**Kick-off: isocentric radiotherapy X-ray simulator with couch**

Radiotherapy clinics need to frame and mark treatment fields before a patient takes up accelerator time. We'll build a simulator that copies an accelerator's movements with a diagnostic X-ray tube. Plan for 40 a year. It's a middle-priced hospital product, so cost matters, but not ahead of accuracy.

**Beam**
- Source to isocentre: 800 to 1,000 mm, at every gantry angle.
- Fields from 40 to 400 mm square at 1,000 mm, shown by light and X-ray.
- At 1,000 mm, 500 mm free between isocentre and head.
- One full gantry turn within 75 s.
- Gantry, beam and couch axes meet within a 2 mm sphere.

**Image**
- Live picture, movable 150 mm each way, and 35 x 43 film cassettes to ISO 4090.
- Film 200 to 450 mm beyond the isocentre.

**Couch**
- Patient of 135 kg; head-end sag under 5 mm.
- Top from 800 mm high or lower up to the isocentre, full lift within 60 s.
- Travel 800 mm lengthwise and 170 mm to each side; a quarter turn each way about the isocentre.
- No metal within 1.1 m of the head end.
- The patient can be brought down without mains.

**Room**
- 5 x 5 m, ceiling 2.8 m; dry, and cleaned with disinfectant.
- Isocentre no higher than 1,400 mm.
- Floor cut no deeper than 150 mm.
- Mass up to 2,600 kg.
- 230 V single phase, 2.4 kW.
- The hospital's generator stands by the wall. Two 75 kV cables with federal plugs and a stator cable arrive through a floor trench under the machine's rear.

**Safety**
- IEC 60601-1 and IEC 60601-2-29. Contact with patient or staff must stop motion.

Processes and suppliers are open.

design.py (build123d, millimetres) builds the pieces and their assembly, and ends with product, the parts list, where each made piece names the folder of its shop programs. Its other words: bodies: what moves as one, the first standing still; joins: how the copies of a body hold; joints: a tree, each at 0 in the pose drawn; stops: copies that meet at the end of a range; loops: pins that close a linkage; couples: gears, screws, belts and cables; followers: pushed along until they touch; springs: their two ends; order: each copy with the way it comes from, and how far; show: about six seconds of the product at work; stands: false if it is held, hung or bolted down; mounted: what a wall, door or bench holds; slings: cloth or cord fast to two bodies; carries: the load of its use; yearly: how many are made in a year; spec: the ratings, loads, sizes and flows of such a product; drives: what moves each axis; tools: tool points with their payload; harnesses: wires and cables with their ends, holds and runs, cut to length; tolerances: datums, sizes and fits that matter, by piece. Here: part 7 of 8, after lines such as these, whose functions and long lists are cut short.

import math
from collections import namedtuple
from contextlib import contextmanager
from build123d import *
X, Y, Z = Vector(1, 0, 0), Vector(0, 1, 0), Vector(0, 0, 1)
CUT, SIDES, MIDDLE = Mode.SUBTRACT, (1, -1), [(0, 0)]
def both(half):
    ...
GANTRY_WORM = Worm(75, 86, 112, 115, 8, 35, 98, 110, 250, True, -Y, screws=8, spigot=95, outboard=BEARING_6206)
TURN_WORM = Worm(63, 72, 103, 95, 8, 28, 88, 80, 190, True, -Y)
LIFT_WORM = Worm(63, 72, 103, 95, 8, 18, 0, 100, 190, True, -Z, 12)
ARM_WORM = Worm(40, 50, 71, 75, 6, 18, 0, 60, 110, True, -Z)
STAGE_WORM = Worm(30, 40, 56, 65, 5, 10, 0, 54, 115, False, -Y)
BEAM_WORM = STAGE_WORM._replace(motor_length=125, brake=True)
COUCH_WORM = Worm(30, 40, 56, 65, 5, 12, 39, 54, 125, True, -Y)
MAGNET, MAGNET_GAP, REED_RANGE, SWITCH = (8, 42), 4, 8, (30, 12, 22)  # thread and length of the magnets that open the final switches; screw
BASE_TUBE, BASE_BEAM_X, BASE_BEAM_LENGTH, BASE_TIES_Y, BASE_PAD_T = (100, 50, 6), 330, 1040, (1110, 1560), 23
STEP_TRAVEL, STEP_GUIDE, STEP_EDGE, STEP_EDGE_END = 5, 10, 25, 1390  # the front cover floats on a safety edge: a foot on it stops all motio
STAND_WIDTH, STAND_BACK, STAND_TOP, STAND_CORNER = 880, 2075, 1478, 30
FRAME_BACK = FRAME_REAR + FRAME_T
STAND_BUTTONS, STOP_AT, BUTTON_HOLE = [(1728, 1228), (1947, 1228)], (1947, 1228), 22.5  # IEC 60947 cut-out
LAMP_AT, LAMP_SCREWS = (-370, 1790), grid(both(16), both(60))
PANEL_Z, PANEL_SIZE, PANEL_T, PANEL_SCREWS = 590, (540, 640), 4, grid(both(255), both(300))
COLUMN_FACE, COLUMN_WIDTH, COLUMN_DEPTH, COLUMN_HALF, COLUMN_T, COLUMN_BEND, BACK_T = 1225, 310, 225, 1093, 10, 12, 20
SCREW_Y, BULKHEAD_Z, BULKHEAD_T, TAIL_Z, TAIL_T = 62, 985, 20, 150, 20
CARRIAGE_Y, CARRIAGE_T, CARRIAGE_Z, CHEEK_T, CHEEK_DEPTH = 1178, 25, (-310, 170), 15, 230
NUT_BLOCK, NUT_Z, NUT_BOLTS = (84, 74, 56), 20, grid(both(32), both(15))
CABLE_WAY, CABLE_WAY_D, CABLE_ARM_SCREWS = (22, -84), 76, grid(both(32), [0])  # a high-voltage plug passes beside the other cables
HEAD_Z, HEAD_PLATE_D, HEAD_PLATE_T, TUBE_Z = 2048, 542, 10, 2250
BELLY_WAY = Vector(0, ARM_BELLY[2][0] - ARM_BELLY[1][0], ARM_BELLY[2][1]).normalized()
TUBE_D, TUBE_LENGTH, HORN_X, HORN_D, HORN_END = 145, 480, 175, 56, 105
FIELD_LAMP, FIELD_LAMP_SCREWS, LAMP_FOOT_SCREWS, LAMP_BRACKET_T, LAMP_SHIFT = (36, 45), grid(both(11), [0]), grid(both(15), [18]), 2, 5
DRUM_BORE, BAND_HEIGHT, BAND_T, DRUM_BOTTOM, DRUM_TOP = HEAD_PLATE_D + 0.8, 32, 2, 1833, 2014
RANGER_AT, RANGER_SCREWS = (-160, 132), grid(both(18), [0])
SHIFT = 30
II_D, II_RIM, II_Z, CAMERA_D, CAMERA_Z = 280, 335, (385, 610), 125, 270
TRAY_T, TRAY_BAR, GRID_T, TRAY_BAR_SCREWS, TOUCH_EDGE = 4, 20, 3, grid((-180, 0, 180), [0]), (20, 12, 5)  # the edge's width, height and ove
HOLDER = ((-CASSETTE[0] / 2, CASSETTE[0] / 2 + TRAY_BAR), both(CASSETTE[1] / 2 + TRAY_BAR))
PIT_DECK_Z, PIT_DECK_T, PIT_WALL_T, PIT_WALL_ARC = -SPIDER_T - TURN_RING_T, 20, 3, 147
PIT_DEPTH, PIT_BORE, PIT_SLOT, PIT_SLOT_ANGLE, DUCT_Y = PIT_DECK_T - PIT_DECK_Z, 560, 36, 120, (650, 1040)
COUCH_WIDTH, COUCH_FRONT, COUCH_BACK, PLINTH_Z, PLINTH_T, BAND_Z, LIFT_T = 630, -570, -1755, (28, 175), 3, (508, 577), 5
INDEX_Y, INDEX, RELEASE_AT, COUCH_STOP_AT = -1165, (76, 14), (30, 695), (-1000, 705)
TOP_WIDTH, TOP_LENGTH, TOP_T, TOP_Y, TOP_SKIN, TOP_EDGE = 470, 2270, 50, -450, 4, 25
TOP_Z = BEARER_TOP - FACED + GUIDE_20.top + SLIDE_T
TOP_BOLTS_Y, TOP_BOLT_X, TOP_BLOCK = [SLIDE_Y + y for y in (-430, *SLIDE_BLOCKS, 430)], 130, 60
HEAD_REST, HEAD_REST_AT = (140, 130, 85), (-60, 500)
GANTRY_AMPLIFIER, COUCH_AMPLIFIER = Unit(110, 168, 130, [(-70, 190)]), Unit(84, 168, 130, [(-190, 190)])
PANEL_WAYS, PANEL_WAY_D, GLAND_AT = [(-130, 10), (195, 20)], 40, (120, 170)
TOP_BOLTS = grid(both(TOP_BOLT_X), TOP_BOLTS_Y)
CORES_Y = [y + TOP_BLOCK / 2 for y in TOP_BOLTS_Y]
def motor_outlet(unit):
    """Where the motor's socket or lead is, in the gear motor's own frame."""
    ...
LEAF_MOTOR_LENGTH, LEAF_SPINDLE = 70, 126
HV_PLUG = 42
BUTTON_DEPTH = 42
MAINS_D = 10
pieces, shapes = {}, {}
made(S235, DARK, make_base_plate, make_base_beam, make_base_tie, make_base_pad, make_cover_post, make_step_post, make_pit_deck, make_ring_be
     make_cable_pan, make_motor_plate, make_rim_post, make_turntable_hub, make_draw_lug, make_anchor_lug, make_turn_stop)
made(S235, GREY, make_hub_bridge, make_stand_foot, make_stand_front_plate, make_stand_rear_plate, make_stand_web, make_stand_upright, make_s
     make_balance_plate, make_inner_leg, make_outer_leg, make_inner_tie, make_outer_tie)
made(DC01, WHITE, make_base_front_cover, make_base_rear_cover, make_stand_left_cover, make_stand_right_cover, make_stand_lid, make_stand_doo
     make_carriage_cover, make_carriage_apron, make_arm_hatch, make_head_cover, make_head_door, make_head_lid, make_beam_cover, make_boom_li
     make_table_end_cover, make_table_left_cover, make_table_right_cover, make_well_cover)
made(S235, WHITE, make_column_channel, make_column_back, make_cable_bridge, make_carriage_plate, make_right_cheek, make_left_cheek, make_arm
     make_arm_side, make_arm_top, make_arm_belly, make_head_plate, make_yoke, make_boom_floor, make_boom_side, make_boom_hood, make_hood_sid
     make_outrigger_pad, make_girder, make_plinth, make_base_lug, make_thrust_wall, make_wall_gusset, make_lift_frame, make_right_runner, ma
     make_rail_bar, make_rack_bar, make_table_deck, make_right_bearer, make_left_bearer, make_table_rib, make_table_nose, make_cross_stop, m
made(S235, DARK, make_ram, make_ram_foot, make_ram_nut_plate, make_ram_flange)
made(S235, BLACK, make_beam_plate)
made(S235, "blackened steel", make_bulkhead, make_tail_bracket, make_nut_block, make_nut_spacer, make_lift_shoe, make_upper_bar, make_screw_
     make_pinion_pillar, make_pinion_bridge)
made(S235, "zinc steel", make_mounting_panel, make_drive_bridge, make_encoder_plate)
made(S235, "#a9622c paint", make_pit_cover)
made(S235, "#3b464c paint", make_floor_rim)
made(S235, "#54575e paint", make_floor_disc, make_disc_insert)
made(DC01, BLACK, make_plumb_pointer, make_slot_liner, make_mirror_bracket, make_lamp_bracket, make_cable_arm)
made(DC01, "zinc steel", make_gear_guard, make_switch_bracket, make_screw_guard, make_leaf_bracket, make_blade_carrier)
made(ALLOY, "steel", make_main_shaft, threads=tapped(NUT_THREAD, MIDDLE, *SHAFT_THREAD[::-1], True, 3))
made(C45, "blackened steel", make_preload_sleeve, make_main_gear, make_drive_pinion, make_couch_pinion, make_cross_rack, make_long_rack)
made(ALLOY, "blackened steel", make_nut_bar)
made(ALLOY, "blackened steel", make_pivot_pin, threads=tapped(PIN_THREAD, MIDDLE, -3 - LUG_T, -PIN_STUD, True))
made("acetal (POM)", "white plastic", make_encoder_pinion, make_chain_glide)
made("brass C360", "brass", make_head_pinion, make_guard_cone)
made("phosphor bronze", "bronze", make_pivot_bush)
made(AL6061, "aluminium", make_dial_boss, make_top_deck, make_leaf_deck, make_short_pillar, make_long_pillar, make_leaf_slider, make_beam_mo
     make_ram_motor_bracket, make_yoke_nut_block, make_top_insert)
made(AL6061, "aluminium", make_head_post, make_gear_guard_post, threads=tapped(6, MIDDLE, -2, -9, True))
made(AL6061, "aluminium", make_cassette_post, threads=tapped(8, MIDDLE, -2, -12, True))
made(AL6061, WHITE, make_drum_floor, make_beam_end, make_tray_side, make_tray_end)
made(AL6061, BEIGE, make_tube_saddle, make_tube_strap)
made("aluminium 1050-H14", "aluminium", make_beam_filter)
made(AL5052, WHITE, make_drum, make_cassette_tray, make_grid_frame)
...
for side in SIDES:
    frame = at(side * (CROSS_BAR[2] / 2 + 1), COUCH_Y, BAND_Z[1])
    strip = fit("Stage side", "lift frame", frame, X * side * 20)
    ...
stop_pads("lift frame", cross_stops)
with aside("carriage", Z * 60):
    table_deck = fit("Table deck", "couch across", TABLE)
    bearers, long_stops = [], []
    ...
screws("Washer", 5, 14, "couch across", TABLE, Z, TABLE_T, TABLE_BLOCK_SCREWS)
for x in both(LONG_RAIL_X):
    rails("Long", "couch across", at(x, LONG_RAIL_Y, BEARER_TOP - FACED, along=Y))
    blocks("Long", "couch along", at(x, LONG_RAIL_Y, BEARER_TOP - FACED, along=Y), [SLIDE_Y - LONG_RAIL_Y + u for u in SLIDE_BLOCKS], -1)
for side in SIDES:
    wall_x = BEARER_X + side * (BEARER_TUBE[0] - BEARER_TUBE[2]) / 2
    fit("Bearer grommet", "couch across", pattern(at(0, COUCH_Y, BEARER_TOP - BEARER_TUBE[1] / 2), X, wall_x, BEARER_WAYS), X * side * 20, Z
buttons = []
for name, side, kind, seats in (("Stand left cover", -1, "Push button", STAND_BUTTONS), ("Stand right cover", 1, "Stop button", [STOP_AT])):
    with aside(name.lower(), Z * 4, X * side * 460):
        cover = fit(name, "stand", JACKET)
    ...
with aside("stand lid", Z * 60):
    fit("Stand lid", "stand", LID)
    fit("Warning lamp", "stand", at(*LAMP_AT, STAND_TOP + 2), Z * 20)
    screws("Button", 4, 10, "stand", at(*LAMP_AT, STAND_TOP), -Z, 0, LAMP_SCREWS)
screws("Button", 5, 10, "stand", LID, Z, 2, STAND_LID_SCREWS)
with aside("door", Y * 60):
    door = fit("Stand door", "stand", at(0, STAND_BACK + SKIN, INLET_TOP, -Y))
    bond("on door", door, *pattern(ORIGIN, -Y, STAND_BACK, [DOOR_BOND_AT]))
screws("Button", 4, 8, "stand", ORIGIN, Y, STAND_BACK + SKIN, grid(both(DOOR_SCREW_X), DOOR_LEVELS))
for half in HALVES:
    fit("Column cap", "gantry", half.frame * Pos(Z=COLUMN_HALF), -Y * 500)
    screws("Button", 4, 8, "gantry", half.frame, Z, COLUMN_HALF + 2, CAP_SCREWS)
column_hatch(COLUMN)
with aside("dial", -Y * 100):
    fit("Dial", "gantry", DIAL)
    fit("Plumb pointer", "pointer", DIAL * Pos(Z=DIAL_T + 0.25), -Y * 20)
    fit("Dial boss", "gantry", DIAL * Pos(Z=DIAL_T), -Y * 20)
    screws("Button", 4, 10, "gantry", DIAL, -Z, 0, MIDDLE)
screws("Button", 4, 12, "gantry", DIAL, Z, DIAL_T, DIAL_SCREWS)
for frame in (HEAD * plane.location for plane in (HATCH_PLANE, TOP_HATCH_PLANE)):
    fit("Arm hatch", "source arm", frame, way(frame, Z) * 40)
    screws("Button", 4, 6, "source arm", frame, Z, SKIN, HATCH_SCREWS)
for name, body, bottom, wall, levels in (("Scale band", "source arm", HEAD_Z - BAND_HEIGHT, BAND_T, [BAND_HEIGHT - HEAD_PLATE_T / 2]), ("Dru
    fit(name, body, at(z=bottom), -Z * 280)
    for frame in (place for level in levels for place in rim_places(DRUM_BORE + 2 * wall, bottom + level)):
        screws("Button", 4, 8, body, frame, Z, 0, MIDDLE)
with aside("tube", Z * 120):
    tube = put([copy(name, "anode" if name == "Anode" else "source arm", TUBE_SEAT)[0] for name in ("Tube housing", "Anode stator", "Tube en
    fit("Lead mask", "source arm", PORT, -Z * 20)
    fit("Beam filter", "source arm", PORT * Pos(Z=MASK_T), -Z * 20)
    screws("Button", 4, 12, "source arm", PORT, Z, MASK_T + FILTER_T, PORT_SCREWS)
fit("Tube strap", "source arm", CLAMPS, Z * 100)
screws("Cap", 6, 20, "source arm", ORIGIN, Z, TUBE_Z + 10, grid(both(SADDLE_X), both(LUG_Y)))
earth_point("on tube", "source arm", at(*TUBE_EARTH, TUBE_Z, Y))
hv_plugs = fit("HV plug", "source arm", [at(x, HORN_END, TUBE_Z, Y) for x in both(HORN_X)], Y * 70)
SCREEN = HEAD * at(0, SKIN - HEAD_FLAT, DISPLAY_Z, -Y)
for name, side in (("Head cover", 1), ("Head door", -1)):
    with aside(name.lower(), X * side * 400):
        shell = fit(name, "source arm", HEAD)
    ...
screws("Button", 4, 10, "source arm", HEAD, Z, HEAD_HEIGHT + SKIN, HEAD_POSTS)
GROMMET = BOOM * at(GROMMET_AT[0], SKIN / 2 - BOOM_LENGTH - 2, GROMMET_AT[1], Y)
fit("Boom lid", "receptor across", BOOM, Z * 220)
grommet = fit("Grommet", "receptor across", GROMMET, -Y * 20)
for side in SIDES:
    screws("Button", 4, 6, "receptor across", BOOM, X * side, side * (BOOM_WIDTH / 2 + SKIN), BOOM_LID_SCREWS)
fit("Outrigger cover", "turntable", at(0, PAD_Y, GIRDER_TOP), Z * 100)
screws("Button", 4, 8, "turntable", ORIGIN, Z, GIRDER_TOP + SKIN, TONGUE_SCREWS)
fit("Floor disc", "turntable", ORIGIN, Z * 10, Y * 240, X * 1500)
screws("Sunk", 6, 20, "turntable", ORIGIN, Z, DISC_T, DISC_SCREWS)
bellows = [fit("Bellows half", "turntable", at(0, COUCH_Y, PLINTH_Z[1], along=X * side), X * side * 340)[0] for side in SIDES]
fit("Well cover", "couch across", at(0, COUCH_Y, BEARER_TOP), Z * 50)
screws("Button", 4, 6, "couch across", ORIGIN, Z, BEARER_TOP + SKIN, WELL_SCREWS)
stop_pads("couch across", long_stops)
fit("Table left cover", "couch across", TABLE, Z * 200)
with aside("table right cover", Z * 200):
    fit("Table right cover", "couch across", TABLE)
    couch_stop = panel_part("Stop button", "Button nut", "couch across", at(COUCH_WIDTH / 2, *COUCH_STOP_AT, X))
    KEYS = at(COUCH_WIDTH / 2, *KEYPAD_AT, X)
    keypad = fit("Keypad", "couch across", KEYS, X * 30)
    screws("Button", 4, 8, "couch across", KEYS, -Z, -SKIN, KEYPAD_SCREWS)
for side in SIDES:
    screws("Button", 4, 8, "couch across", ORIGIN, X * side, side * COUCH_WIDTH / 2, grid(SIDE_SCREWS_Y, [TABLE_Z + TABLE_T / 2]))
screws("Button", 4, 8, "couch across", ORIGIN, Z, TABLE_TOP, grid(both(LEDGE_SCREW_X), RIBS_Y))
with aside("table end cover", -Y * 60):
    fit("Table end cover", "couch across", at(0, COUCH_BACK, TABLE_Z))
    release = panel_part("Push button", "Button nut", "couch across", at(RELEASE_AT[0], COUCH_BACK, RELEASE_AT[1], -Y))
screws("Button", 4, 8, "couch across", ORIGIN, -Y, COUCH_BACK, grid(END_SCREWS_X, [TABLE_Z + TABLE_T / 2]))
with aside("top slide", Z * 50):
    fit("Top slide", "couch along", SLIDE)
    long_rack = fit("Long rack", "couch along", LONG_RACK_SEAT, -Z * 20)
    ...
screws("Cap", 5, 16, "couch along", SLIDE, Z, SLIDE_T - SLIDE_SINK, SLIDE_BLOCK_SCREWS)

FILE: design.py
couples.append({"follows": "couch along pinion", "drive": "couch along", "ratio": -RACK_RATIO, "between": long_wheel + long_rack})
CORE_Z = TOP_Z + TOP_T / 2
with aside("couch top", Z * 50):
    lower_skin = fit("Lower skin", "couch along", at(0, TOP_Y, TOP_Z))
    filling = (fit("Top edge", "couch along", [at(x, TOP_Y, CORE_Z) for x in both((TOP_WIDTH - TOP_EDGE) / 2)], Z * 50)
               + fit("Top end", "couch along", [at(0, TOP_Y + y, CORE_Z) for y in both((TOP_LENGTH - TOP_EDGE) / 2)], Z * 50)
               + fit("Top insert", "couch along", [at(0, y, CORE_Z) for y in TOP_BOLTS_Y], Z * 50)
               + fit("Short core", "couch along", [at(0, y, CORE_Z) for y in CORES_Y[::2]], Z * 50)
               + fit("Middle core", "couch along", at(0, CORES_Y[1], CORE_Z), Z * 50)
               + fit("Long core", "couch along", at(0, CORES_Y[3], CORE_Z), Z * 50))
    upper_skin = fit("Upper skin", "couch along", at(0, TOP_Y, TOP_Z + TOP_T - TOP_SKIN), Z * 20)
    join("glue", filling, lower_skin + upper_skin)
screws("Top", 8, 65, "couch along", ORIGIN, Z, TOP_Z + TOP_T, TOP_BOLTS)
join("rests", fit("Head rest", "couch along", at(*HEAD_REST_AT, TOP_Z + TOP_T), Z * 50), upper_skin)


# ================================================================ Wiring
# Supply rails
#   230 V, 11 A: mains cord, 13 A breaker, terminal block; to the 24 V supply direct, to both servo amplifiers through contactor 2.
#   Earth: mains cord to the zinc-plated panel; from its studs to the terminal block (supply, amplifiers, servo motors), the stand's covers, door and inlet plate,
#   and in 4 mm2 to the column, on to the source arm and the tube's housing, and to the couch's base, lift frame and carriage.
#   24 V logic, 8.5 A, never switched and buffered by the battery: control board F1 (3.6 A on 4: encoders, amplifiers' logic, the five servo brakes, warning lamp, relays, contactors' coils),
#   F3 (head, 3.2 A on 4), F5 (beam and camera, 0.7 A on 1.5), F7 (couch, keypad and clutches, 1 A on 1.5). Each board makes its own 5 V.
#   Each stage board fuses its outlet J2 (3 A), its lamp and release key (1 A) and its brakes (1 A).
#   24 V motors, 18 A: power supply, two poles of contactor 1, control board F2 (head, 1.8 A on 2.5), F4 (beam, 9.3 A on 10), F6 (couch, 7 A on 8).
#   Tube: 125 kV, filament and stator come from the generator's cabinet through the floor trench.
# Motors, each with its encoder and brake in the same cable
#   Gantry, source arm, receptor lift: gantry amplifier. Turntable, couch lift: couch amplifier.
#   Collimator: head board J3. Blades and wires: leaf boards J3 to J6. Receptor across and along: beam board J3, J4. Couch across and along: table board J3, J4.
# Sensors and lamps
#   Gantry encoder: control board J8. Turntable scale: J12. Keys: J6. Warning lamp: J7. Console and video: J11.
#   Field lamp and display: head board J5, J7. Range finder: lower leaf board J1. Camera: beam board J2. Keypad and release key: table board J2, J7.
#   Limit sensors: beam board J7 and table board J7. Every axis has an absolute encoder (on the DC axes A is its clock and B its data).
# Stop buttons, in two channels A and B on the safety relay (control board J14): stand (J5), console (J11), couch and keypad (J4).
#   The relay feeds both contactors' coils (J10). The stand's second key resets it through their mirror contacts, so a welded contactor bars the next start.
# Guard loop, normally closed, in the return of relay K1's coil: base step (J16), source arm and guard ring (J2), receptor lift and touch edge (J3), gantry (J8),
#   turntable (J12), couch lift (J13). K1 drops both contactors. A short to 24 V blows F8; the controller opens the loop's end before each move, and so finds a short to ground.
# Dead-man bar of console or keypad: relay K3 closes contactor 1 and frees the amplifiers' safe torque off inputs (J9). Let go, no couch, arm or gantry motor has power.
# Override: the key switch beside the keypad's bar pulls K2, which bridges K1 while the bar is held, never a stop button. The controller grants K2 for ten seconds
#   from each turn of the key, at a tenth of the speed and only back the way that the axis came.
# X-ray permit (J15): K1 in, K2 out, safety relay and room door in series. The door acts on nothing else.
# Couch top: the release key at the foot end feeds both clutches direct from the logic supply, also after a stop or in a power cut.
LENGTHS = {
    "Mains cord": {"wall to gland": 335, "gland to strip": 370, "strip to breaker": 95, "strip to earth": 120},
    "Terminal earth": {"a to b": 85},
    "Left cover earth": {"a to b": 325},
    "Right cover earth": {"a to b": 325},
    "Door earth": {"a to b": 395},
    "Inlet earth": {"a to b": 350},
    "Breaker link": {"a to b": 250},
    "Contactor feed": {"a to b": 105},
    "Contactor return": {"a to b": 100},
    "Supply feed": {"a to b": 540},
    "Couch amplifier feed": {"a to b": 215},
    "Gantry amplifier feed": {"a to b": 360},
    "24 V": {"supply to fork": 100, "board to fork": 110, "split to in": 95, "split to out": 280},
    "Coils": {"a to fork": 285, "fork to b": 65, "fork to c": 85},
    "Safety relay": {"a to b": 180},
    "Battery": {"a to b": 135},
    "Amplifier bus": {"a to b": 330},
    "Amplifier link": {"a to b": 130},
    "Gantry motor": {"a to b": 325},
    "Gantry encoder": {"a to web": 390, "web to b": 565},
    "Console": {"a to console rail": 375, "console rail to b": 435},
    "Generator interlock": {"a to interlock rail": 405, "interlock rail to b": 435},
    "Stand stop": {"a to stop 2": 260, "stop 1 to b": 250},
    "Keys and lamp": {"keys to low": 140, "light to low": 120, "low to keys 4": 42, "keys 3 to keys 2": 230, "keys 2 to keys 1": 240, "keys 1 to high": 75,
        "high to key1": 245, "high to key2": 205, "high to lamp": 405},
    "Step edge": {"a to step 4": 165, "step 3 to step 2": 210, "step 2 to step 1": 235, "step 1 to b": 200},
    "Gantry": {"anode feed to foot": 385, "cathode feed to foot": 385, "stator feed to foot": 385, "earth to foot": 320, "head bus to foot": 485,
        "beam bus to foot": 430, "source out to foot": 625, "receptor out to foot": 605, "cross to column": 280, "cross to source riser": 485,
        "source moving to source flange": 340, "source flange to arm 1": 260, "arm 2 to neck": 190, "cross to receptor riser": 505,
        "receptor moving to receptor flange": 345, "receptor flange to beam": 365, "cross to source motor 1": 345, "source motor 3 to source": 145,
        "cross to receptor motor 1": 390, "receptor motor 3 to receptor": 145, "neck to anode": 715, "neck to cathode": 700, "neck to stator": 495,
        "neck to head": 530, "cross to column out": 315, "neck to arm": 150},
    "Tube earth": {"a to b": 355},
    "Source limit": {"a to source limit 6": 195, "source limit 6 to source limit 5": 355, "source limit 3 to source limit 2": 300,
        "source limit 2 to source limit 1": 155, "source limit 1 to b": 145},
    "Head motor": {"a to b": 235},
    "Field lamp": {"a to b": 305},
    "Display": {"a to b": 175},
    "Collimator bus": {"a to ring fixed": 185, "ring moving to b": 230},
    "Deck link": {"a to link": 305, "link to b": 315},
    "Range finder and guard": {"a to fork": 110, "fork to ranger": 265, "ranger to b": 185, "ranger to left": 80, "fork to guard 1": 145, "guard 1 to guard 2": 135,
        "guard 2 to guard 3": 140, "guard 3 to right": 80},
    "Blade x1": {"a to blade over": 290, "blade over to b": 230},
    "Blade y2": {"a to blade under": 360, "blade under to b": 185},
    "Blade y1": {"a to b": 270},
    "Blade x2": {"a to b": 135},
    "Wire x1": {"a to wire over": 290, "wire over to b": 230},
    "Wire y2": {"a to wire under": 360, "wire under to b": 185},
    "Wire y1": {"a to b": 270},
    "Wire x2": {"a to b": 135},
    "Beam motor": {"a to beam 4": 400, "beam 1 to b": 185},
    "Receptor limit": {"a to receptor limit 4": 200, "receptor limit 3 to receptor limit 2": 100, "receptor limit 2 to receptor limit 1": 155,
        "receptor limit 1 to b": 145},
    "Beam limits": {"board to fork": 190, "fork to left": 135, "fork to limit 4": 145, "limit 1 to right": 85},
    "Boom": {"out to tail": 145, "video to tail": 190, "yoke moving to slot": 29, "slot to ram tie": 150, "ram tie to ram": 160, "slot to boom 1": 225,
        "boom 3 to grommet": 95},
    "Touch edge": {"a to b": 150},
    "Couch": {"turn out to drop": 290, "lift out to drop": 290, "bus to side": 215, "angle to side": 200, "limits to side": 200, "side to drop": 215,
        "earth to drop": 270, "part to turn": 435, "part to sill 1": 620, "sill 4 to pick-up": 385, "pick-up to reader": 200, "pick-up to turn limit": 185,
        "sill 4 to pit edge": 290, "disc 2 to plinth": 325, "floor to lift limit 1": 235, "lift limit 1 to high": 100, "lift limit 3 to low": 125,
        "floor to girder in": 235, "floor to lift 1": 520, "lift 2 to lift": 400, "floor to lift fixed": 500, "girder out to lift fixed": 355,
        "lift moving to frame in": 95, "lift moving to cross fixed": 380, "frame out to cross fixed": 185, "cross moving to on carriage": 95,
        "cross moving to table": 280},
    "Cross motor": {"a to table 2": 260, "table 1 to b": 155},
    "Long motor": {"a to b": 210},
    "Couch stop": {"a to b": 320},
    "Keypad": {"a to b": 430},
    "Release key and limits": {"a to fork": 51, "fork to release 3": 150, "release 1 to b": 225, "fork to split": 130, "split to long": 240, "split to cross": 215},
}  # free lengths between the holds
COLOURS = ("brown", "blue", "white", "green", "yellow", "grey", "pink", "violet", "red", "black", "orange", "turquoise")
KEY_NETS, FIRST_STOP, SECOND_STOP = ["+5V", "GND", "DATA", "KEY"], ["STOP_IN", "STOP_ON"], ["STOP_ON", "STOP_OUT"]
RELAY_NETS = ["+24V", "GND", "STOP_A1", "STOP_A4", "STOP_B1", "STOP_B4", "RESET1", "RESET3", "+24V", "SAFE", "PERMIT3", "PERMIT4"]  # A1, A2, S11, S12, S21, S22, S33, S34, 13, 14, 23, 24
CONSOLE_NETS = ["GND", "CANH", "CANL", "VIDEO_A", "VIDEO_B", "STOP_A2", "STOP_A3", "STOP_B2", "STOP_B3", "ENABLE"]
PERMIT_NETS = ["PERMIT1", "PERMIT5", "PERMIT4", "PERMIT5"]  # two cores to the generator, two to the door's switch
TIED = {"cover": "ties"}
harnesses = []


def socket(on, by, point, out, row=None, **more):
    return {"on": on, "by": by, "at": point_of(point), "out": numbers(out), **({"row": numbers(row)} if row else {}), **more}


def header(on, ref, **more):
    return {"board": on, "ref": ref, "keyed": "by the length of its lead", **more}


def motor_socket(name, unit, frame, by="M17", **more):
    return socket(name, by, spot(frame, *motor_outlet(unit)), way(frame, unit.outlet), **more)


def sensor_lead(name, frame):
    return socket(name, "lead", spot(frame, 0, -SWITCH[1] / 2, 4), way(frame, -Y), way(frame, X))


def trench(x, y):
    return {"by": "open", "at": point_of((x, y, PIT_DECK_Z)), "out": [0, 0, 1]}


def cable(kind, d, start, end, nets, amps, pins=None):
    """A cable that is wired pin for pin; the last of the currents holds for all further cores."""
    cores = [[net, str(pins[k] if pins else k + 1), str(k + 1), "green-yellow" if net == "PE" else COLOURS[k], amps[min(k, len(amps) - 1)]] for k, net in enumerate(nets)]
    return {"kind": f"{len(nets)}x{kind}", "d": d, "from": start, "to": end, "cores": cores}


def servo_cable(start, end, amps):
    nets = [f"{end} {net}" for net in "UVW"] + ["PE"] + [f"{end} {net}" for net in ("DSL+", "DSL-", "BRAKE+", "BRAKE-")]
    return cable("0.5 screened servo robot cable 600 V", 8.1, start, end, nets, [amps] * 3 + [0, 0.1, 0.1, 0.5])


def bus_cable(start, end, branch, link, spare, motors, logic):
    """Two heavy cores for the motors, CAN, that link of the guard loop or of stop channel A, and the logic supply; the current is that of all motors at full load, for one move."""
    nets = [f"+24V_{branch}>+24V_MOTORS", "GND", "CANH", "CANL", f"{link[0]}>STOP_IN", f"{link[1]}>STOP_OUT", f"+24V_{branch}_LOGIC>+24V", *spare]
    bus = cable("0.25 hybrid twisted-pair robot cable", 8 + len(spare) / 4, start, end, nets, [motors, motors + logic, 0.1, 0.1, 0.1, 0.1, logic, 0.1])
    for k, size in ((0, "AWG16"), (1, "AWG16"), (6, "AWG18" if logic > 2 else "AWG22")):
        bus["cores"][k][3] += f" {size}"
    return bus


def stage_cable(start, end, n, brake, amps, clutch=False):
    coil = {"+24V_BRAKES": 7, f"BRAKE{n}": 8} if brake else {"RELEASE": 9, "GND": 10} if clutch else {}
    nets = [f"M{n}A", "+5V", "GND", f"A{n}", f"M{n}B", f"B{n}", *coil]
    return cable("0.34 twisted-pair robot cable", 6.8 if coil else 6, start, end, nets, [amps, 0.1, 0.1, 0.1, amps, 0.1, 0.3], [*range(1, 7), *coil.values()])


def sensor_cable(start, end, net, pin):
    return cable("0.14 cable", 3.2, start, end, ["+5V", "GND", net], [0.1], (1, 2, pin))


def switch_cable(start, end, nets, pins):
    return cable("0.25 flex cable", 4.2, start, end, nets, [0.2], pins)


def can_cable(start, end, amps=0.3, more=(), plus="+24V"):
    return cable("0.34 twisted-pair robot cable", min(5 + len(more) / 2, 7.4), start, end, [plus, "GND", "CANH", "CANL", *more], [amps, amps, 0.1, 0.1, 0.2])

def harness(name, ends, runs, cables=(), wires=(), forks={}):
    """A run names its ends and holds in turn, with the points between them; a loop that moves has its free length in front. It is taut between holds in line."""
    holds, laid = {fork: {"at": point_of(point), "along": numbers(along)} for fork, (point, along) in forks.items()}, []
    for run in runs:
        stops, via = [stop for stop in run if isinstance(stop, str)], []
        for stop in (stop for stop in stops if stop in ties):
            holder = ties[stop].get("tie") or ties[stop]["by"]
            holds[stop] = {**ties[stop], **({"after": holder} if sequence.index(holder) > sequence.index(laid_after) else {})}
        for item, following in zip(run, [*run[1:], None]):
            if not isinstance(item, dict):
                via.append(item if isinstance(item, (str, int)) else point_of(item))
            if isinstance(item, str) and item != stops[-1] and not isinstance(following, int):
                onward = stops[stops.index(item) + 1]
                span = Vector(holds[onward]["at"]) - Vector(holds[item]["at"]) if item in holds and onward in holds else Vector()
                taut = abs(span.dot(Vector(holds.get(item, {}).get("along", Z)))) > 0.995 * span.length
                via.append(round(1.003 * span.length) if taut else LENGTHS.get(name, {}).get(f"{item} to {onward}", 0))
        laid.append({"via": via, **(run[-1] if isinstance(run[-1], dict) else {})})
    harnesses.append({"name": name, "after": laid_after, "ends": ends, "holds": holds, "runs": laid, "cables": list(cables), "wires": list(wires)})


def lead(name, start, end, route, cores, *cover):
    """A single cable, or a few wires, from end a to end b."""
    harness(name, {"a": start, "b": end}, [["a", *route, "b", *cover]], **({"cables": [cores]} if isinstance(cores, dict) else {"wires": cores}))


def pair(nets, pins, amps, start="a", end="b"):
    return [[net, f"{start}.{pin}", f"{end}.{k + 1}", f"0.34 mm2 {COLOURS[k]}", amps] for k, (net, pin) in enumerate(zip(nets, pins))]


def mains(nets, amps):
    return [[net, f"a.{k + 1}", f"b.{k + 1}", f"1.5 mm2 {colour} 600 V", amps * (net != "PE")] for k, (net, colour) in enumerate(zip(nets, ("brown", "blue", "green-yellow")))]


def terminal(name, side, x, y, by="ferrule"):
    """Terminals on the top (1) or the bottom (-1) of a unit on the panel: x from its middle, y from the panel."""
    piece, number = name.rsplit("-", 1)
    return socket(name, by, places[piece][int(number) - 1].position + Vector(x, y, side * shapes[piece][1].height / 2), Z * side, X, **({"pitch": 8} if by == "ferrule" else {"keyed": "coded insert"}))


def earth(name, out, **more):
    stud, frame = earth_points[name]
    return socket(stud, "ring M5", frame.position, out, way(frame, Z), **more)


def earth_wire(start, end):
    return ["PE", f"{start}.1", f"{end}.1", "4 mm2 green-yellow flex 600 V", 0]


PANEL_FACE, BUTTON_BACK = FRAME_BACK + PANEL_T, STAND_WIDTH / 2 - BUTTON_DEPTH
ties["gland"] = {"by": gland, "at": point_of((GLAND_AT[0], STAND_BACK + 10, GLAND_AT[1])), "along": [0, 1, 0]}

# ---------------------------------------------------------------- In the stand
laid_after = tied("web")
harness("Mains cord",
        {"wall": trench(GLAND_AT[0], 2190), "strip": {"by": "strip", "at": point_of((10, 1875, 330)), "along": [0, 0, 1]}, "breaker": terminal("Breaker-1", -1, 0, 40),
         "earth": earth("mains", -Z)},
        [["wall", (120, 2170, 140), "gland", (100, 1950, 170), (30, 1880, 240), "strip"], ["strip", "breaker"], ["strip", "earth"]],
        [{"kind": "3x2.5 mains cable", "d": MAINS_D, "from": "wall", "to": "strip", "cores": [["L", "1", "1", "brown", 11], ["N", "2", "2", "blue", 11], ["PE", "3", "3", "green-yellow", 0]]}],
        [["L", "strip.1", "breaker.1", "2.5 mm2 brown 600 V", 11], ["N", "strip.2", "breaker.2", "2.5 mm2 blue 600 V", 11], ["PE", "strip.3", "earth.1", "2.5 mm2 green-yellow 600 V", 0]])
BOND = [["PE", "a.1", "b.1", "2.5 mm2 green-yellow 600 V", 0]]
lead("Terminal earth", earth("terminals", Z), terminal("Terminal block-1", -1, -20, 12), [], BOND)
for side, name in zip(SIDES[::-1], ("left cover", "right cover")):
    lead(f"{name.capitalize()} earth", earth(name, X * side), earth(f"on {name}", -Y, after="@stand lid"), [(side * 350, 1865, 300)], BOND)
lead("Door earth", earth("door", Z), earth("on door", Z), [(255, 1880, 440), (262, 1960, 400), (255, 2030, 490)], BOND)
lead("Inlet earth", earth("inlet", -Z), earth("on inlet", Z), [(165, 1870, 250), (225, 1960, 235), (215, 2040, 235)], BOND)
LIVE, DRIVES = ["L1", "N1", "PE"], ["L2", "N2", "PE"]
lead("Breaker link", terminal("Breaker-1", 1, 0, 58), terminal("Terminal block-1", 1, 22, 12), [(-40, 1870, 535), (-90, 1850, 540), (-170, 1846, 540)], mains(LIVE[:2], 11))
lead("Contactor feed", terminal("Terminal block-1", -1, 22, 12), terminal("Contactor-2", -1, 0, 20), [(-172, 1850, 390)], mains(LIVE[:2], 8))
lead("Contactor return", terminal("Contactor-2", 1, 0, 50), terminal("Terminal block-1", 1, 22, 34), [(-172, 1877, 528)], mains(DRIVES[:2], 8))
lead("Supply feed", terminal("Terminal block-1", -1, -20, 34), terminal("Power supply-1", -1, -40, 50), [(-215, 1900, 385), (-160, 1935, 440), (40, 1925, 590), (95, 1888, 625)], mains(LIVE, 3))
lead("Couch amplifier feed", terminal("Terminal block-1", 1, -20, 12), terminal("Couch amplifier-1", -1, -20, 22), [], mains(DRIVES, 3.5))
lead("Gantry amplifier feed", terminal("Terminal block-1", 1, -20, 34), terminal("Gantry amplifier-1", -1, 25, 22), [(-215, 1868, 555), (-70, 1860, 575)], mains(DRIVES, 4.5))
harness("24 V", {"supply": terminal("Power supply-1", -1, 35, 50), "in": terminal("Contactor-1", 1, 0, 50), "out": terminal("Contactor-1", -1, 0, 20), "board": header(control_board, "J1", amps=16)},  # MSTB 2,5 HC
        [["supply", "fork"], ["board", (195, 1890, 540), "fork"], ["fork", (20, 1905, 578), "split"], ["split", "in"], ["split", (-62, 1875, 550), (-50, 1858, 500), (-50, 1854, 410), (-66, 1854, 378), "out"]],
        wires=[[net, start, end, f"2.5 mm2 {colour}", amps] for net, start, end, colour, amps in (
            ("+24V_IN", "supply.1", "in.1", "red", 9), ("+24V_IN", "supply.2", "in.2", "red", 9), ("+24V_IN", "supply.3", "board.3", "red", 8.5),
            ("+24V_DRIVES", "out.1", "board.1", "orange", 9), ("+24V_DRIVES", "out.2", "board.5", "orange", 9),
            ("GND", "supply.4", "board.2", "black", 13.3), ("GND", "supply.5", "board.4", "black", 13.3))], forks={"fork": ((140, 1905, 580), X), "split": ((-45, 1892, 575), X)})
harness("Coils", {"a": header(control_board, "J10"), "b": terminal("Contactor-1", -1, 0, 60), "c": terminal("Contactor-2", -1, 0, 60)},
        [["a", (45, 1890, 500), (10, 1920, 420), (-35, 1910, 375), "fork", TIED], ["fork", "b"], ["fork", "c"]],
        wires=[[net, start, end, f"0.34 mm2 {colour}", 0.2] for net, start, end, colour in (
            ("MOVE", "a.1", "b.1", "brown"), ("RUN", "a.2", "c.1", "red"), ("COIL_RETURN", "a.3", "b.2", "blue"), ("COIL_RETURN", "b.2", "c.2", "blue"),
            ("RESET2", "a.4", "b.3", "white"), ("MIRROR", "b.4", "c.3", "white"), ("RESET3", "c.4", "a.5", "grey"))], forks={"fork": ((-100, 1898, 360), X)})
lead("Safety relay", header(control_board, "J14"), {**terminal("Safety relay-1", -1, 0, 80, "pluggable 3.81 12"), "row": [0, 1, 0]}, [(222, 1890, 500), (238, 1914, 560)],
     cable("0.25 flex cable", 7.4, "a", "b", RELAY_NETS, [0.4]))
lead("Battery", terminal("Battery-1", 1, 0, 45), terminal("Power supply-1", 1, 35, 45), [(205, 1879, 915)],
     [["BATTERY", "a.1", "b.1", "1.5 mm2 red", 8.5], ["GND", "a.2", "b.2", "1.5 mm2 black", 8.5]])
AMPLIFIER_FACE = PANEL_FACE + GANTRY_AMPLIFIER.depth
lead("Amplifier bus", header(control_board, "J9"), socket("Gantry amplifier-1", "pluggable 3.81 5", (-45, AMPLIFIER_FACE, 712), Y, X),
     [(75, 1930, 545), (20, 1975, 640), (-35, 1998, 695)], can_cable("a", "b", 2.8, ["MOVE"]))
lead("Amplifier link", socket("Gantry amplifier-1", "pluggable 3.81 5", (-100, AMPLIFIER_FACE, 712), Y, X), socket("Couch amplifier-1", "pluggable 3.81 5", (-180, AMPLIFIER_FACE, 712), Y, X),
     [(-140, 2015, 712)], can_cable("a", "b", 1.2, ["MOVE"]))
lead("Gantry motor", terminal("Gantry amplifier-1", -1, -38, 75, "M17"), motor_socket("Gantry gear motor-1", GANTRY_WORM, REDUCER), [(-120, 1880, 600), (-130, 1820, 600), (-125, 1755, 650)],
     servo_cable("a", "b", 3.2))
lead("Gantry encoder", header(control_board, "J8"), socket("Gantry encoder-1", "M12 8", spot(PICK_OFF, 0, 0, 92), -Y),
     [(170, 1878, 565), (195, 1832, 610), (240, 1720, 630), "web", (255, 1630, 1150)], can_cable("a", "b", 0.1, ["GUARD3", "GUARD4"]))
lead("Console", header(control_board, "J11"), trench(-70, 2035), [(100, 1920, 450), (-50, 1995, 430), "console rail"],
     cable("0.25 twisted-pair screened cable", 7.4, "a", "b", CONSOLE_NETS, [0.2]))
lead("Generator interlock", header(control_board, "J15"), trench(-125, 2035), [(100, 1900, 440), (20, 1950, 425), (-110, 2000, 410), "interlock rail"],
     cable("0.25 flex cable", 4.8, "a", "b", PERMIT_NETS, [0.2]))
lead("Stand stop", header(control_board, "J5"), socket(buttons[2], "ferrule", (BUTTON_BACK, *STOP_AT), -X, Y), [(240, 1880, 525), (325, 1850, 590), "stop 2", "stop 1", (345, 1920, 1200)],
     pair(["STOP_A1", "STOP_A2", "STOP_B1", "STOP_B2"], (1, 2, 3, 4), 0.1), TIED)
harness("Keys and lamp",
        {"keys": header(control_board, "J6"), "light": header(control_board, "J7"), "lamp": socket("Warning lamp-1", "JST XH 2", (LAMP_AT[0], LAMP_AT[1] + 85, STAND_TOP + 2), -Z, X),
         **{f"key{k + 1}": socket(buttons[k], "ferrule", (-BUTTON_BACK, *place), X, Y) for k, place in enumerate(STAND_BUTTONS)}},
        [["keys", (105, 1875, 560), "low"], ["light", (85, 1870, 555), "low"], ["low", "keys 4", "keys 3", "keys 2", "keys 1", "high", TIED],
         ["high", (-400, 1822, 1170), (-370, 1750, 1215), "key1"], ["high", (-355, 1920, 1210), "key2"], ["high", "lamp"]],
        wires=pair(["KEY1", "GND"], (1, 2), 0.1, "keys", "key1") + pair(["RESET1", "RESET2"], (3, 4), 0.1, "keys", "key2") + pair(["+24V", "LAMP"], (1, 2), 0.2, "light", "lamp"),
        forks={"low": ((35, 1846, 610), Z), "high": ((-345, 1848, 1090), Z)})
laid_after = tied("step 2")
lead("Step edge", header(control_board, "J16", after=tied("web")), socket(step_edge[0], "lead", (BASE_BEAM_X, STEP_EDGE_END, PAD_LEVEL + 10), Y, X),
     [(235, 1880, 460), (285, 1855, 430), "step 4", "step 3", (268, 1842, 110), "step 2", "step 1"], switch_cable("a", "b", ["GUARD0", "GUARD1"], (1, 2)))

# ---------------------------------------------------------------- Through the shaft and the column
BRAID, HIGH_CURRENT = {"cover": "braid"}, {"amps": 13}  # Mini-Fit Plus HCS contacts
WIND_UP = [Vector(250 - a / 9, 2030 - a / 10, 0).rotate(Axis.Y, -a) + Z * 1000 for a in range(0, 421, 60)]  # a hanging turn behind the gear takes up the gantry's twist


def column_run(half, loop):
    """From the hub up the liner, over the loop to the nut, and forward through the slot."""
    use = half.use.lower()
    return [spot(half.frame, -105, 90, 150), f"{use} riser", f"{use} fixed", loop, spot(half.frame, -120, 180, loop + 190), spot(half.frame, -10, 180, loop + 300), spot(half.frame, 100, 180, loop + 210),
            f"{use} moving", spot(half.carriage, 85, 195, -70), spot(half.carriage, 42, 105, CABLE_WAY[1]), f"{use} flange"]


def hv_run(side, end):
    return ["neck", (side * 10, 340, 2085), (side * 10, 300, 2165), (side * 30, 335, 2250), (side * 90, 380, 2285), (side * 160, 325, 2275), (side * HORN_X, 220, TUBE_Z), end]


laid_after = tied("yoke moving")
harness("Gantry",
        {"anode feed": trench(-20, 2025), "cathode feed": trench(20, 2025), "stator feed": trench(0, 2000), "head bus": header(control_board, "J2"), "beam bus": header(control_board, "J3", **HIGH_CURRENT),
         "earth": earth("gantry", -Z), "column": earth("column in", Z), "column out": earth("column out", -Z), "arm": earth("arm in", Y),
         "source out": terminal("Gantry amplifier-1", -1, 0, 110, "M17"), "receptor out": terminal("Gantry amplifier-1", -1, 35, 110, "M17"),
         "source": motor_socket("Source gear motor-1", ARM_WORM, arm_motors[0], after="Column screw-1"),
         "receptor": motor_socket("Receptor gear motor-1", ARM_WORM, arm_motors[1], after="Column screw-2"),
         "head": header(head_board, "J1"), "beam": header(beam_board, "J1", **HIGH_CURRENT), "stator": socket(tube[0], "M12 power", (-110, TUBE_D / 2 + 12, TUBE_Z), Y, after=hv_plugs[0]),
         **{end: socket(tube[0], "mould", (x, HORN_END + HV_PLUG, TUBE_Z), Y, drawn=plug, after=plug) for end, x, plug in zip(("anode", "cathode"), both(HORN_X), hv_plugs)}},
        [["anode feed", "foot"], ["cathode feed", "foot"], ["stator feed", "foot"], ["earth", (-35, 1875, 235), (-15, 1975, 195), "foot"],
         ["head bus", (195, 1925, 400), (140, 1985, 240), (55, 2020, 205), "foot"], ["beam bus", (155, 1920, 400), (120, 1970, 260), (50, 2010, 220), "foot"],
         ["source out", (-110, 1955, 350), (-105, 1975, 230), (-40, 2005, 200), "foot"], ["receptor out", (-85, 1948, 350), (-80, 1955, 235), (-30, 1995, 205), "foot"],
         ["foot", "gantry rail", 3100, (100, 2028, 650), *WIND_UP, (10, 1890, 1265), (0, 1600, 1260), "hub", "cross", BRAID],
         ["cross", (25, 1335, 1290), (80, 1355, 1340), (118, 1420, 1362), "column"], ["cross", (30, 1330, 1245), (85, 1350, 1165), (118, 1420, 1138), "column out"], ["neck", "arm"],
         ["cross", (-35, 1300, 1295), *column_run(HALVES[0], 560), "arm 1", "arm 2", "neck", BRAID],
         ["cross", (45, 1315, 1240), *column_run(HALVES[1], 625), (-65, 1105, 630), (-190, 1065, 634), (-285, 1070, 636), "beam"],
         ["cross", (-15, 1335, 1320), (-50, 1400, 1410), "source motor 1", "source motor 2", "source motor 3", "source"],
         ["cross", (10, 1325, 1215), (50, 1400, 1090), "receptor motor 1", "receptor motor 2", "receptor motor 3", "receptor"],
         hv_run(-1, "anode"), hv_run(1, "cathode"), ["neck", (0, 320, 2090), (0, 278, 2165), (-35, 245, 2235), (-95, 185, TUBE_Z), "stator"],
         ["neck", (-30, 300, 2080), (-46, 175, 2128), (-85, 112, 2140), (-122, 62, 2135), "head"]],
        [cable("1.5 screened high-voltage flex cable 75 kV", 14, f"{end} feed", end, [f"{end} {core}" for core in ("common", "large", "small")], [5, 5, 0]) for end in ("anode", "cathode")]
        + [cable("0.75 screened robot cable 600 V", 7.5, "stator feed", "stator", ["STATOR_MAIN", "STATOR_SHIFT", "STATOR_COMMON", "PE", "THERMAL"], [3, 3, 4, 0, 0.1]),
           bus_cable("head bus", "head", "HEAD", ("GUARD1", "GUARD2"), [], 1.8, 3.2), bus_cable("beam bus", "beam", "BEAM", ("GUARD2", "GUARD3"), ["VIDEO_A>PAIR_A", "VIDEO_B>PAIR_B"], 9.3, 0.7),
           servo_cable("source out", "source", 1.5), servo_cable("receptor out", "receptor", 1.5)], [earth_wire("earth", "column"), earth_wire("column out", "arm")],
        forks={"foot": ((0, 2026, 280), Z), "cross": ((0, 1375, 1268), Y), "neck": ((20, 470, 2050), BELLY_WAY)})
laid_after = hv_plugs[0]
lead("Tube earth", earth("arm out", Z), earth("on tube", -Z), [(45, 288, 2138), (22, 282, 2165), (35, 255, 2205), (85, 150, 2192)], [earth_wire("a", "b")])


def arm_limit(half, switch, board, route):
    use, block = half.use.lower(), half.carriage * Pos(0, COLUMN_FACE + SCREW_Y - CARRIAGE_Y, NUT_Z)
    lead(f"{half.use} limit", header(board, "J6"), sensor_lead(*switch), [*route, f"{use} limit 2", spot(block, 42, -65, -92), f"{use} limit 1", spot(block, 50, 55, -36)],
         switch_cable("a", "b", FIRST_STOP, (1, 3)))


# ---------------------------------------------------------------- Head and collimator
laid_after = head_board
arm_limit(HALVES[0], arm_switches[0], head_board, [(-112, -72, 2102), (-88, -30, 2082), "source limit 6", (-80, 115, 2112), (-62, 200, 2120), *(f"source limit {k}" for k in (5, 4, 3))])
lead("Head motor", header(head_board, "J3"), socket("Head motor-1", "lead", spot(HEAD_MOTOR, -17, 0, 93), -X),
     [(-108, -30, 2112), (-95, -100, 2130), (-60, -138, 2140)], stage_cable("a", "b", 1, True, 1.5))
lead("Field lamp", header(head_board, "J5"), socket("Field lamp-1", "lead", spot(LAMP, -FIELD_LAMP[0] / 2, 0, 8), -X, Y), [(-108, -58, 2086), (-96, 0, 2072), (-96, 100, 2084), (-80, 143, 2106)],
     pair(["+24V_AUX", "LAMP"], (1, 2), 0.35))
lead("Display", header(head_board, "J7"), socket("Display-1", "JST XH 4", spot(SCREEN, -70, -15, -12), Y, X), [(-150, -75, 2095), (-105, -105, 2095)],
     pair(KEY_NETS, (1, 2, 3, 4), 0.2))
CLOCK_SPRING = [Vector(r, 0, 2025).rotate(Axis.Z, a) for r, a in ((171, 90), (171, 52), (208, 34), (246, 48), (246, 78))]
lead("Collimator bus", header(head_board, "J2"), header(leaf_boards[0], "J1"),
     [(-162, 50, 2094), (-160, 72, 2072), (-155, 90, 2040), (-130, 116, 2028), "ring fixed", 620, *CLOCK_SPRING, "ring moving", (-108, 206, 2008), (-120, 194, 1965), (-100, 205, 1920), (-72, 213, 1912)],
     can_cable("a", "b", 2.7, SECOND_STOP, "+24V_OUT>+24V"))
lead("Deck link", header(leaf_boards[0], "J2"), header(leaf_boards[1], "J2"), [(85, 200, 1912), (150, 145, 1918), "link", (150, -145, 1922), (85, -215, 1935)], can_cable("a", "b", 1.4, SECOND_STOP))
laid_after = guard_switches[-1][0]
harness("Range finder and guard",
        {"a": header(leaf_boards[1], "J1"), "b": socket("Range finder-1", "JST XH 4", (*RANGER_AT, DRUM_BOTTOM), Z, X, after="Range finder-1"),
         **{name: socket(case, "solder", spot(frame, -18, 0, 9), way(frame, -X), way(frame, Y)) for name, (case, _, frame) in zip(("left", "right"), guard_switches)}},
        [["a", (-85, -212, 1933), "fork"], ["fork", (-150, -150, 1850), (-215, -90, 1860), "ranger"], ["ranger", (-205, 90, 1852), (-172, 122, 1862), "b"], ["ranger", (-215, 42, 1867), "left"],
         ["fork", (-75, -228, 1855), "guard 1", "guard 2", "guard 3", (212, -72, 1866), "right"]],
        [can_cable("a", "b", 0.15)], [[net, start, end, "0.25 mm2 orange", 0.2] for net, start, end in (("STOP_ON", "a.5", "left.1"), ("GUARD", "left.2", "right.1"), ("STOP_OUT", "right.2", "a.6"))],
        forks={"fork": ((-115, -198, 1885), Z)})
LEAF_LEADS = {"x1": (1, [(-65, -176, 40), (-140, -145, 20), "over", (-150, 130, 15)]),
              "y2": (2, [(-40, -190, 46), (-90, -190, 34), (-108, -182, 0), (-150, -140, -16), "under", (-188, 100, -14), (-158, 112, -17)]),
              "y1": (3, [(40, -190, 46), (92, -195, 34), (110, -190, 0), (135, -145, -19)]), "x2": (4, [(60, -178, 40), (100, -170, 34), (105, -148, 20)])}
for deck, leaf_board in zip(DECKS, leaf_boards):
    laid_after = tied(f"{deck.use} under")
    for side, (n, route) in LEAF_LEADS.items():
        motor, frame = leaf_motors[f"{deck.use} {side}"]
        lead(f"{deck.use.capitalize()} {side}", header(leaf_board, f"J{n + 2}"), socket(motor, "lead", spot(frame, 0, 0, LEAF_MOTOR_LENGTH), way(frame, Z)),
             [f"{deck.use} {stop}" if isinstance(stop, str) else spot(deck.frame, *stop) for stop in route],
             cable("0.14 cable", 4.2, "a", "b", [f"A{n}", f"B{n}", "+5V", "GND", f"M{n}B", f"M{n}A"], [0.1] * 4 + [0.3]))

# ---------------------------------------------------------------- Receptor
laid_after = tied("yoke moving")
lead("Beam motor", header(beam_board, "J3"), motor_socket("Beam gear motor-1", BEAM_WORM, BEAM_MOTOR, "lead"),
     [(-298, 1090, 580), (-315, 1105, 490), (-305, 1130, 340), "beam 4", "beam 3", "beam 2", "beam 1", (265, 1070, 310), (300, 1050, 318)], stage_cable("a", "b", 1, True, 4.5))
arm_limit(HALVES[1], arm_switches[1], beam_board, [(-298, 1095, 518), (-272, 1105, 535), (-278, 1125, 590), "receptor limit 4", "receptor limit 3"])
harness("Beam limits", {"board": header(beam_board, "J7"), "left": sensor_lead(*beam_sensors[0]), "right": sensor_lead(*beam_sensors[1])},
        [["board", (-345, 1100, 500), (-335, 1125, 420), "fork"], ["fork", (-300, 1132, 318), "left"], ["fork", (-295, 1130, 326), "limit 4", "limit 3", "limit 2", "limit 1", (250, 1134, 330), "right"]],
        [sensor_cable("board", "left", "DATA", 3), sensor_cable("board", "right", "KEY", 4)], forks={"fork": ((-332, 1130, 370), Z)})
ties["grommet"] = {"by": grommet[0], "at": point_of(GROMMET.position), "along": [0, 1, 0]}
harness("Boom", {"out": header(beam_board, "J4"), "video": header(beam_board, "J2"), "ram": motor_socket("Stage gear motor-1", STAGE_WORM, RAM_MOTOR, "lead", after="@boom"),
                 "camera": socket("Intensifier-1", "M12 8", (SHIFT, 0, CAMERA_Z), -Z, fitted_in_place=True, after=grommet[0])},
        [["out", (-315, 1075, 565), (-342, 1050, 535), "tail"], ["video", (-345, 1075, 610), (-352, 1050, 545), "tail"],
         ["tail", "yoke fixed", 720, (-100, 1044, 518), (95, 1042, 515), (180, 1042, 437), (105, 1044, 360), "yoke moving", "slot"],
         ["slot", (-14, 1026, 352), (-28, 1008, 360), "ram tie", (-35, 991, 535), "ram"],
         ["slot", (-14, 1026, 352), (-35, 975, 372), "boom 1", "boom 2", "boom 3", "grommet", 760, (-22, 360, 360), (-12, 300, 200), (5, 170, 100), (25, 40, 140), "camera", {"cover": "white sleeve"}]],
        [stage_cable("out", "ram", 2, False, 4.5), cable("0.25 twisted-pair screened robot cable", 6.1, "video", "camera", ["+24V_OUT", "GND", *SECOND_STOP, "PAIR_A", "PAIR_B"], [0.5, 0.5, 0.2], (1, 2, 5, 6, 7, 8))],
        forks={"tail": ((-312, 1044, 518), X), "slot": ((SHIFT - 28, 1038, 354), Vector(2, 1).normalized())})
laid_after = touch_edge[0]
lead("Touch edge", socket(touch_edge[0], "lead", spot(GRID, HOLDER[0][1] + TOUCH_EDGE[2] / 2, 0, GRID_T), -Z, Y), socket("Intensifier-1", "M8 3", (SHIFT + II_RIM / 2, 0, II_Z[1] - 17), X, exit=[0, 0, 1]),
     [], switch_cable("a", "b", SECOND_STOP, (1, 2)))

# ---------------------------------------------------------------- Pit and couch
laid_after = tied("pit")  # in the open slot, before the ring covers it
harness("Couch",
        {"turn out": terminal("Couch amplifier-1", -1, -20, 110, "M17"), "lift out": terminal("Couch amplifier-1", -1, 20, 110, "M17"), "bus": header(control_board, "J4", **HIGH_CURRENT),
         "angle": header(control_board, "J12"), "limits": header(control_board, "J13"), "earth": earth("couch", Z),
         "turn": motor_socket("Turntable gear motor-1", TURN_WORM, TURN_MOTOR), "lift": motor_socket("Lift gear motor-1", LIFT_WORM, LIFT_MOTOR, after=tied("lift 2"), fitted_in_place=True),
         "reader": socket("Tape reader-1", "lead", spot(READER, 10, -16, 14), way(READER, -Y), after=tied("pick-up")), "turn limit": {**sensor_lead(*turn_switch), "after": tied("pick-up")},
         **{name: {**sensor_lead(*switch), "after": "@couch base"} for name, switch in zip(("low", "high"), lift_switches)},
         **{name: earth(name, out, after=after) for name, out, after in (("girder in", -Y, "@couch base"), ("girder out", -Y, "@couch base"), ("frame in", -Y, "Cross rack-1"),
                                                                         ("frame out", X, "Cross rack-1"), ("on carriage", X, "@carriage"))},
         "table": header(table_board, "J1", after="@carriage", fitted_in_place=True, **HIGH_CURRENT)},
        [["turn out", "drop"], ["lift out", "drop"], ["bus", (60, 1935, 465), "side"], ["angle", (45, 1920, 490), "side"], ["limits", (45, 1920, 472), "side"], ["side", (-165, 2020, 455), "drop"],
         ["earth", (-140, 1870, 365), (-175, 1980, 430), "drop"], ["drop", "couch rail", "part", BRAID], ["part", (-205, 2010, 150), (-238, 1930, 85), (-244, 1830, 76), "turn"],
         ["part", (-205, 2020, 30), (-270, 1930, -70), "sill 1", "sill 2", "sill 3", "sill 4", BRAID],
         ["sill 4", (-315, 725, -82), (-230, 695, -72), (-135, 650, -76), "pick-up"], ["pick-up", spot(PICK_UP, 470, -62, 12), spot(PICK_UP, 415, -55, 14), "reader"],
         ["pick-up", spot(PICK_UP, 490, -48, 11), spot(PICK_UP, 450, -36, 18), "turn limit"],
         ["sill 4", (-335, 620, -95), "pit edge", "pit", 545, (-90, 195, -97), (20, 170, -90), (65, 100, -65), (20, 20, -30), "disc 1", "disc 2", (0, -450, 12), (0, -520, 48), "plinth", "floor", BRAID],
         ["floor", "lift limit 1"], ["lift limit 1", "high"], ["lift limit 1", "lift limit 2", "lift limit 3", "low"], ["floor", (20, -770, 95), (60, -800, 125), "girder in"],
         ["floor", (30, -790, 105), (110, -850, 130), (215, -930, 80), "lift 1", "lift 2", (244, -1420, 160), "lift"],
         ["floor", (-30, -780, 105), (-110, -835, 130), (-215, -905, 80), "lift fixed"], ["girder out", (-130, -820, 125), (-220, -900, 85), "lift fixed"],
         ["lift fixed", 1300, (-245, -1280, 50), (-245, -1520, 300), (-245, -1280, 550), "lift moving", BRAID], ["lift moving", "frame in"],
         ["lift moving", (-245, -912, 578), (-190, -855, 592), "cross fixed"], ["frame out", "cross fixed"],
         ["cross fixed", 470, (95, -852, 595), (168, -925, 612), (95, -998, 630), "cross moving", BRAID], ["cross moving", "on carriage"],
         ["cross moving", (-78, -998, 650), (-105, -970, 691), (-92, -910, 721), "table"]],
        [servo_cable("turn out", "turn", 1.2), servo_cable("lift out", "lift", 3.2), can_cable("angle", "reader", 0.1),
         bus_cable("bus", "table", "COUCH", ("STOP_A3", "STOP_A4"), ["ENABLE>PAIR_A", "OVERRIDE>PAIR_B", "STOP_B3>TWIN_IN", "STOP_B4>TWIN_OUT"], 7, 1),
         switch_cable("angle", "turn limit", ["GUARD4", "GUARD5"], (5, 6)), switch_cable("limits", "low", ["GUARD5", "GUARD6"], (1, 2)), switch_cable("limits", "high", ["GUARD6", "GUARD7"], (3, 4))],
        [earth_wire("earth", "girder in"), earth_wire("girder out", "frame in"), earth_wire("frame out", "on carriage")],
        forks={"side": ((-50, 1985, 490), X), "drop": ((-190, 2033, 385), Z), "part": ((-190, 2033, 275), Z), "floor": ((0, -690, 45.5), Y)})
laid_after = tied("release 3")
lead("Cross motor", header(table_board, "J3"), motor_socket("Couch gear motor-1", COUCH_WORM, CROSS_MOTOR, "lead"), [(-22, -880, 708), (-52, -990, 682), "table 2", "table 1", (-45, -1390, 676)],
     stage_cable("a", "b", 1, False, 3.5, clutch=True))
lead("Long motor", header(table_board, "J4"), motor_socket("Couch gear motor-2", COUCH_WORM, LONG_MOTOR, "lead"), [(12, -880, 712), (-22, -955, 706), (-25, -992, 698)], stage_cable("a", "b", 2, False, 3.5, clutch=True))
lead("Couch stop", header(table_board, "J6"), socket(couch_stop, "ferrule", (COUCH_WIDTH / 2 - BUTTON_DEPTH, *COUCH_STOP_AT), -X, Y), [(70, -895, 702), (110, -990, 697), (170, -1000, 695)],
     pair([*FIRST_STOP, "TWIN_IN", "TWIN_ON"], (1, 3, 4, 5), 0.1), TIED)
lead("Keypad", header(table_board, "J2"), socket(keypad[0], "Micro-Fit 2x5", KEYS.position, -X, Y), [(-30, -915, 712), (30, -900, 718), (90, -850, 700), (170, -840, 694)],
     can_cable("a", "b", 0.2, [*SECOND_STOP, "PAIR_A", "PAIR_B", "TWIN_ON", "TWIN_OUT"], "+24V_OUT"))
harness("Release key and limits",
        {"a": header(table_board, "J7"), "b": socket(release, "ferrule", (RELEASE_AT[0], COUCH_BACK + BUTTON_DEPTH, RELEASE_AT[1]), Y, X),
         "long": sensor_lead(*long_sensor), "cross": sensor_lead(*cross_sensor), "split": {"by": "splice", "at": point_of((-50, -980, 720)), "along": [1, 0, 0], "body": "couch across"}},
        [["a", "fork"], ["fork", "release 3", "release 2", "release 1", "b"], ["fork", (10, -975, 722), "split"], ["split", (-105, -1030, 715), (-112, -1120, 724), "long"],
         ["split", (-85, -985, 690), (-60, -1000, 650), (-25, -1030, 634), "cross"]],
        wires=pair(["+24V_AUX", "RELEASE"], (5, 6), 0.6) + [[net, start, end, f"0.14 mm2 {COLOURS[KEY_NETS.index(net)]}", 0.1] for net, start, end in (
            ("GND", "a.2", "split.1"), ("GND", "split.1", "long.2"), ("GND", "split.1", "cross.2"),
            ("+5V", "a.1", "long.1"), ("+5V", "a.1", "cross.1"), ("DATA", "a.3", "long.3"), ("DATA", "a.3", "cross.3"))], forks={"fork": ((55, -935, 705), Y)})


def copies(name):
    maker, *sizes = shapes[name]
    piece = maker(*sizes)
    return [Pos(Z=PIT_DEPTH) * place * piece for place in places[name]]


if __name__ == "__main__":
    assembly = Compound(children=[
        *copies("Pit deck"),  # Pit deck
        *copies("Pit sill"),  # Pit sill
        *copies("Ring bed"),  # Ring bed
        *copies("Cable pan"),  # Cable pan
        *copies("Sill tie"),  # Sill tie
        *copies("Turn stop"),  # Turn stop
        *copies("Pit wall"),  # Pit wall
        *copies("Rim post"),  # Rim post
        *copies("Base riser"),  # Base riser
        *copies("Set screw M16x30"),  # Set screw M16x30
        *copies("Stop pad"),  # Stop pad
        *copies("Chain glide"),  # Chain glide
        *copies("Washer M6"),  # Washer M6
        *copies("Cap screw M6x40"),  # Cap screw M6x40
        *copies("Large tie mount"),  # Large tie mount
        *copies("Base plate"),  # Base plate
        *copies("Base beam"),  # Base beam
        *copies("Base tie"),  # Base tie
        *copies("Base pad"),  # Base pad
        *copies("Cover post"),  # Cover post
        *copies("Step post"),  # Step post
        *copies("Anchor lug"),  # Anchor lug
        *copies("Cap screw M20x40"),  # Cap screw M20x40
        *copies("Motor plate"),  # Motor plate
        *copies("Draw lug"),  # Draw lug
        *copies("Turntable gear motor"),  # Turntable gear motor
        *copies("Turntable gear output"),  # Turntable gear output
        *copies("Cap screw M8x25"),  # Cap screw M8x25
        *copies("Drive sprocket"),  # Drive sprocket
        *copies("Set screw M8x10"),  # Set screw M8x10
        *copies("Cap screw M10x55"),  # Cap screw M10x55
        *copies("Cap screw M10x30"),  # Cap screw M10x30
        *copies("Step edge"),  # Step edge
        *copies("Tie mount"),  # Tie mount
        *copies("Base front cover"),  # Base front cover
        *copies("Base rear cover"),  # Base rear cover
        *copies("Wide washer"),  # Wide washer
        *copies("Button screw M5x10"),  # Button screw M5x10
        *copies("Foot shim"),  # Foot shim
        *copies("Stand foot"),  # Stand foot
        *copies("Stand front plate"),  # Stand front plate
        *copies("Stand rear plate"),  # Stand rear plate
        *copies("Stand web"),  # Stand web
        *copies("Stand upright"),  # Stand upright
        *copies("Stand tie"),  # Stand tie
        *copies("Cable rail"),  # Cable rail
        *copies("Set screw M12x25"),  # Set screw M12x25
        *copies("Washer M16"),  # Washer M16
        *copies("Cap screw M16x40"),  # Cap screw M16x40
        *copies("Main shaft"),  # Main shaft
        *copies("Shaft seal"),  # Shaft seal
        *copies("Bearing cone"),  # Bearing cone
        *copies("Bearing housing"),  # Bearing housing
        *copies("Bearing cup"),  # Bearing cup
        *copies("Preload sleeve"),  # Preload sleeve
        *copies("Tab washer"),  # Tab washer
        *copies("Shaft nut"),  # Shaft nut
        *copies("Cap screw M8x30"),  # Cap screw M8x30
        *copies("Gantry gear motor"),  # Gantry gear motor
        *copies("Gantry gear output"),  # Gantry gear output
        *copies("Main gear"),  # Main gear
        *copies("Dowel 10x40"),  # Dowel 10x40
        *copies("Cap screw M10x40"),  # Cap screw M10x40
        *copies("Drive pinion"),  # Drive pinion
        *copies("Pinion bridge"),  # Pinion bridge
        *copies("Pinion bearing outer"),  # Pinion bearing outer
        *copies("Pinion bearing inner"),  # Pinion bearing inner
        *copies("Pinion pillar"),  # Pinion pillar
        *copies("Cap screw M12x120"),  # Cap screw M12x120
        *copies("Encoder plate"),  # Encoder plate
        *copies("Gantry encoder"),  # Gantry encoder
        *copies("Encoder shaft"),  # Encoder shaft
        *copies("Button screw M4x10"),  # Button screw M4x10
        *copies("Encoder pinion"),  # Encoder pinion
        *copies("Set screw M4x10"),  # Set screw M4x10
        *copies("Cap screw M5x12"),  # Cap screw M5x12
        *copies("Gear guard post"),  # Gear guard post
        *copies("Gear guard"),  # Gear guard
        *copies("Guard grommet"),  # Guard grommet
        *copies("Mounting panel"),  # Mounting panel
        *copies("Gantry amplifier"),  # Gantry amplifier
        *copies("Cap screw M4x8"),  # Cap screw M4x8
        *copies("Couch amplifier"),  # Couch amplifier
        *copies("Power supply"),  # Power supply
        *copies("Breaker"),  # Breaker
        *copies("Contactor"),  # Contactor
        *copies("Terminal block"),  # Terminal block
        *copies("Safety relay"),  # Safety relay
        *copies("Battery"),  # Battery
        *copies("Earth stud"),  # Earth stud
        *copies("Panel grommet"),  # Panel grommet
        *copies("Board spacer"),  # Board spacer
        *copies("Control board"),  # Control board
        *copies("Cap screw M3x12"),  # Cap screw M3x12
        *copies("Button screw M6x16"),  # Button screw M6x16
        *copies("Inlet plate"),  # Inlet plate
        *copies("Bond stud"),  # Bond stud
        *copies("Gland"),  # Gland
        *copies("Gland nut"),  # Gland nut
        *copies("Button screw M4x8"),  # Button screw M4x8
        *copies("Cable clamp 33"),  # Cable clamp 33
        *copies("Cap screw M6x12"),  # Cap screw M6x12
        *copies("Column back"),  # Column back
        *copies("Column channel"),  # Column channel
        *copies("Cable bridge"),  # Cable bridge
        *copies("Slot liner"),  # Slot liner
        *copies("Switch magnet"),  # Switch magnet
        *copies("Column rail"),  # Column rail
        *copies("Column block"),  # Column block
        *copies("Bulkhead"),  # Bulkhead
        *copies("Source gear motor"),  # Source gear motor
        *copies("Source gear output"),  # Source gear output
        *copies("Cap screw M6x30"),  # Cap screw M6x30
        *copies("Column screw"),  # Column screw
        *copies("Lock nut M16"),  # Lock nut M16
        *copies("Column collar"),  # Column collar
        *copies("Nut block"),  # Nut block
        *copies("Column nut"),  # Column nut
        *copies("Cap screw M6x25"),  # Cap screw M6x25
        *copies("Cable arm"),  # Cable arm
        *copies("Final switch"),  # Final switch
        *copies("Cap screw M3x8"),  # Cap screw M3x8
        *copies("Tail bracket"),  # Tail bracket
        *copies("Tail bearing outer"),  # Tail bearing outer
        *copies("Tail bearing inner"),  # Tail bearing inner
        *copies("Sunk screw M8x25"),  # Sunk screw M8x25
        *copies("Cap screw M8x35"),  # Cap screw M8x35
        *copies("Receptor gear motor"),  # Receptor gear motor
        *copies("Receptor gear output"),  # Receptor gear output
        *copies("Balance plate"),  # Balance plate
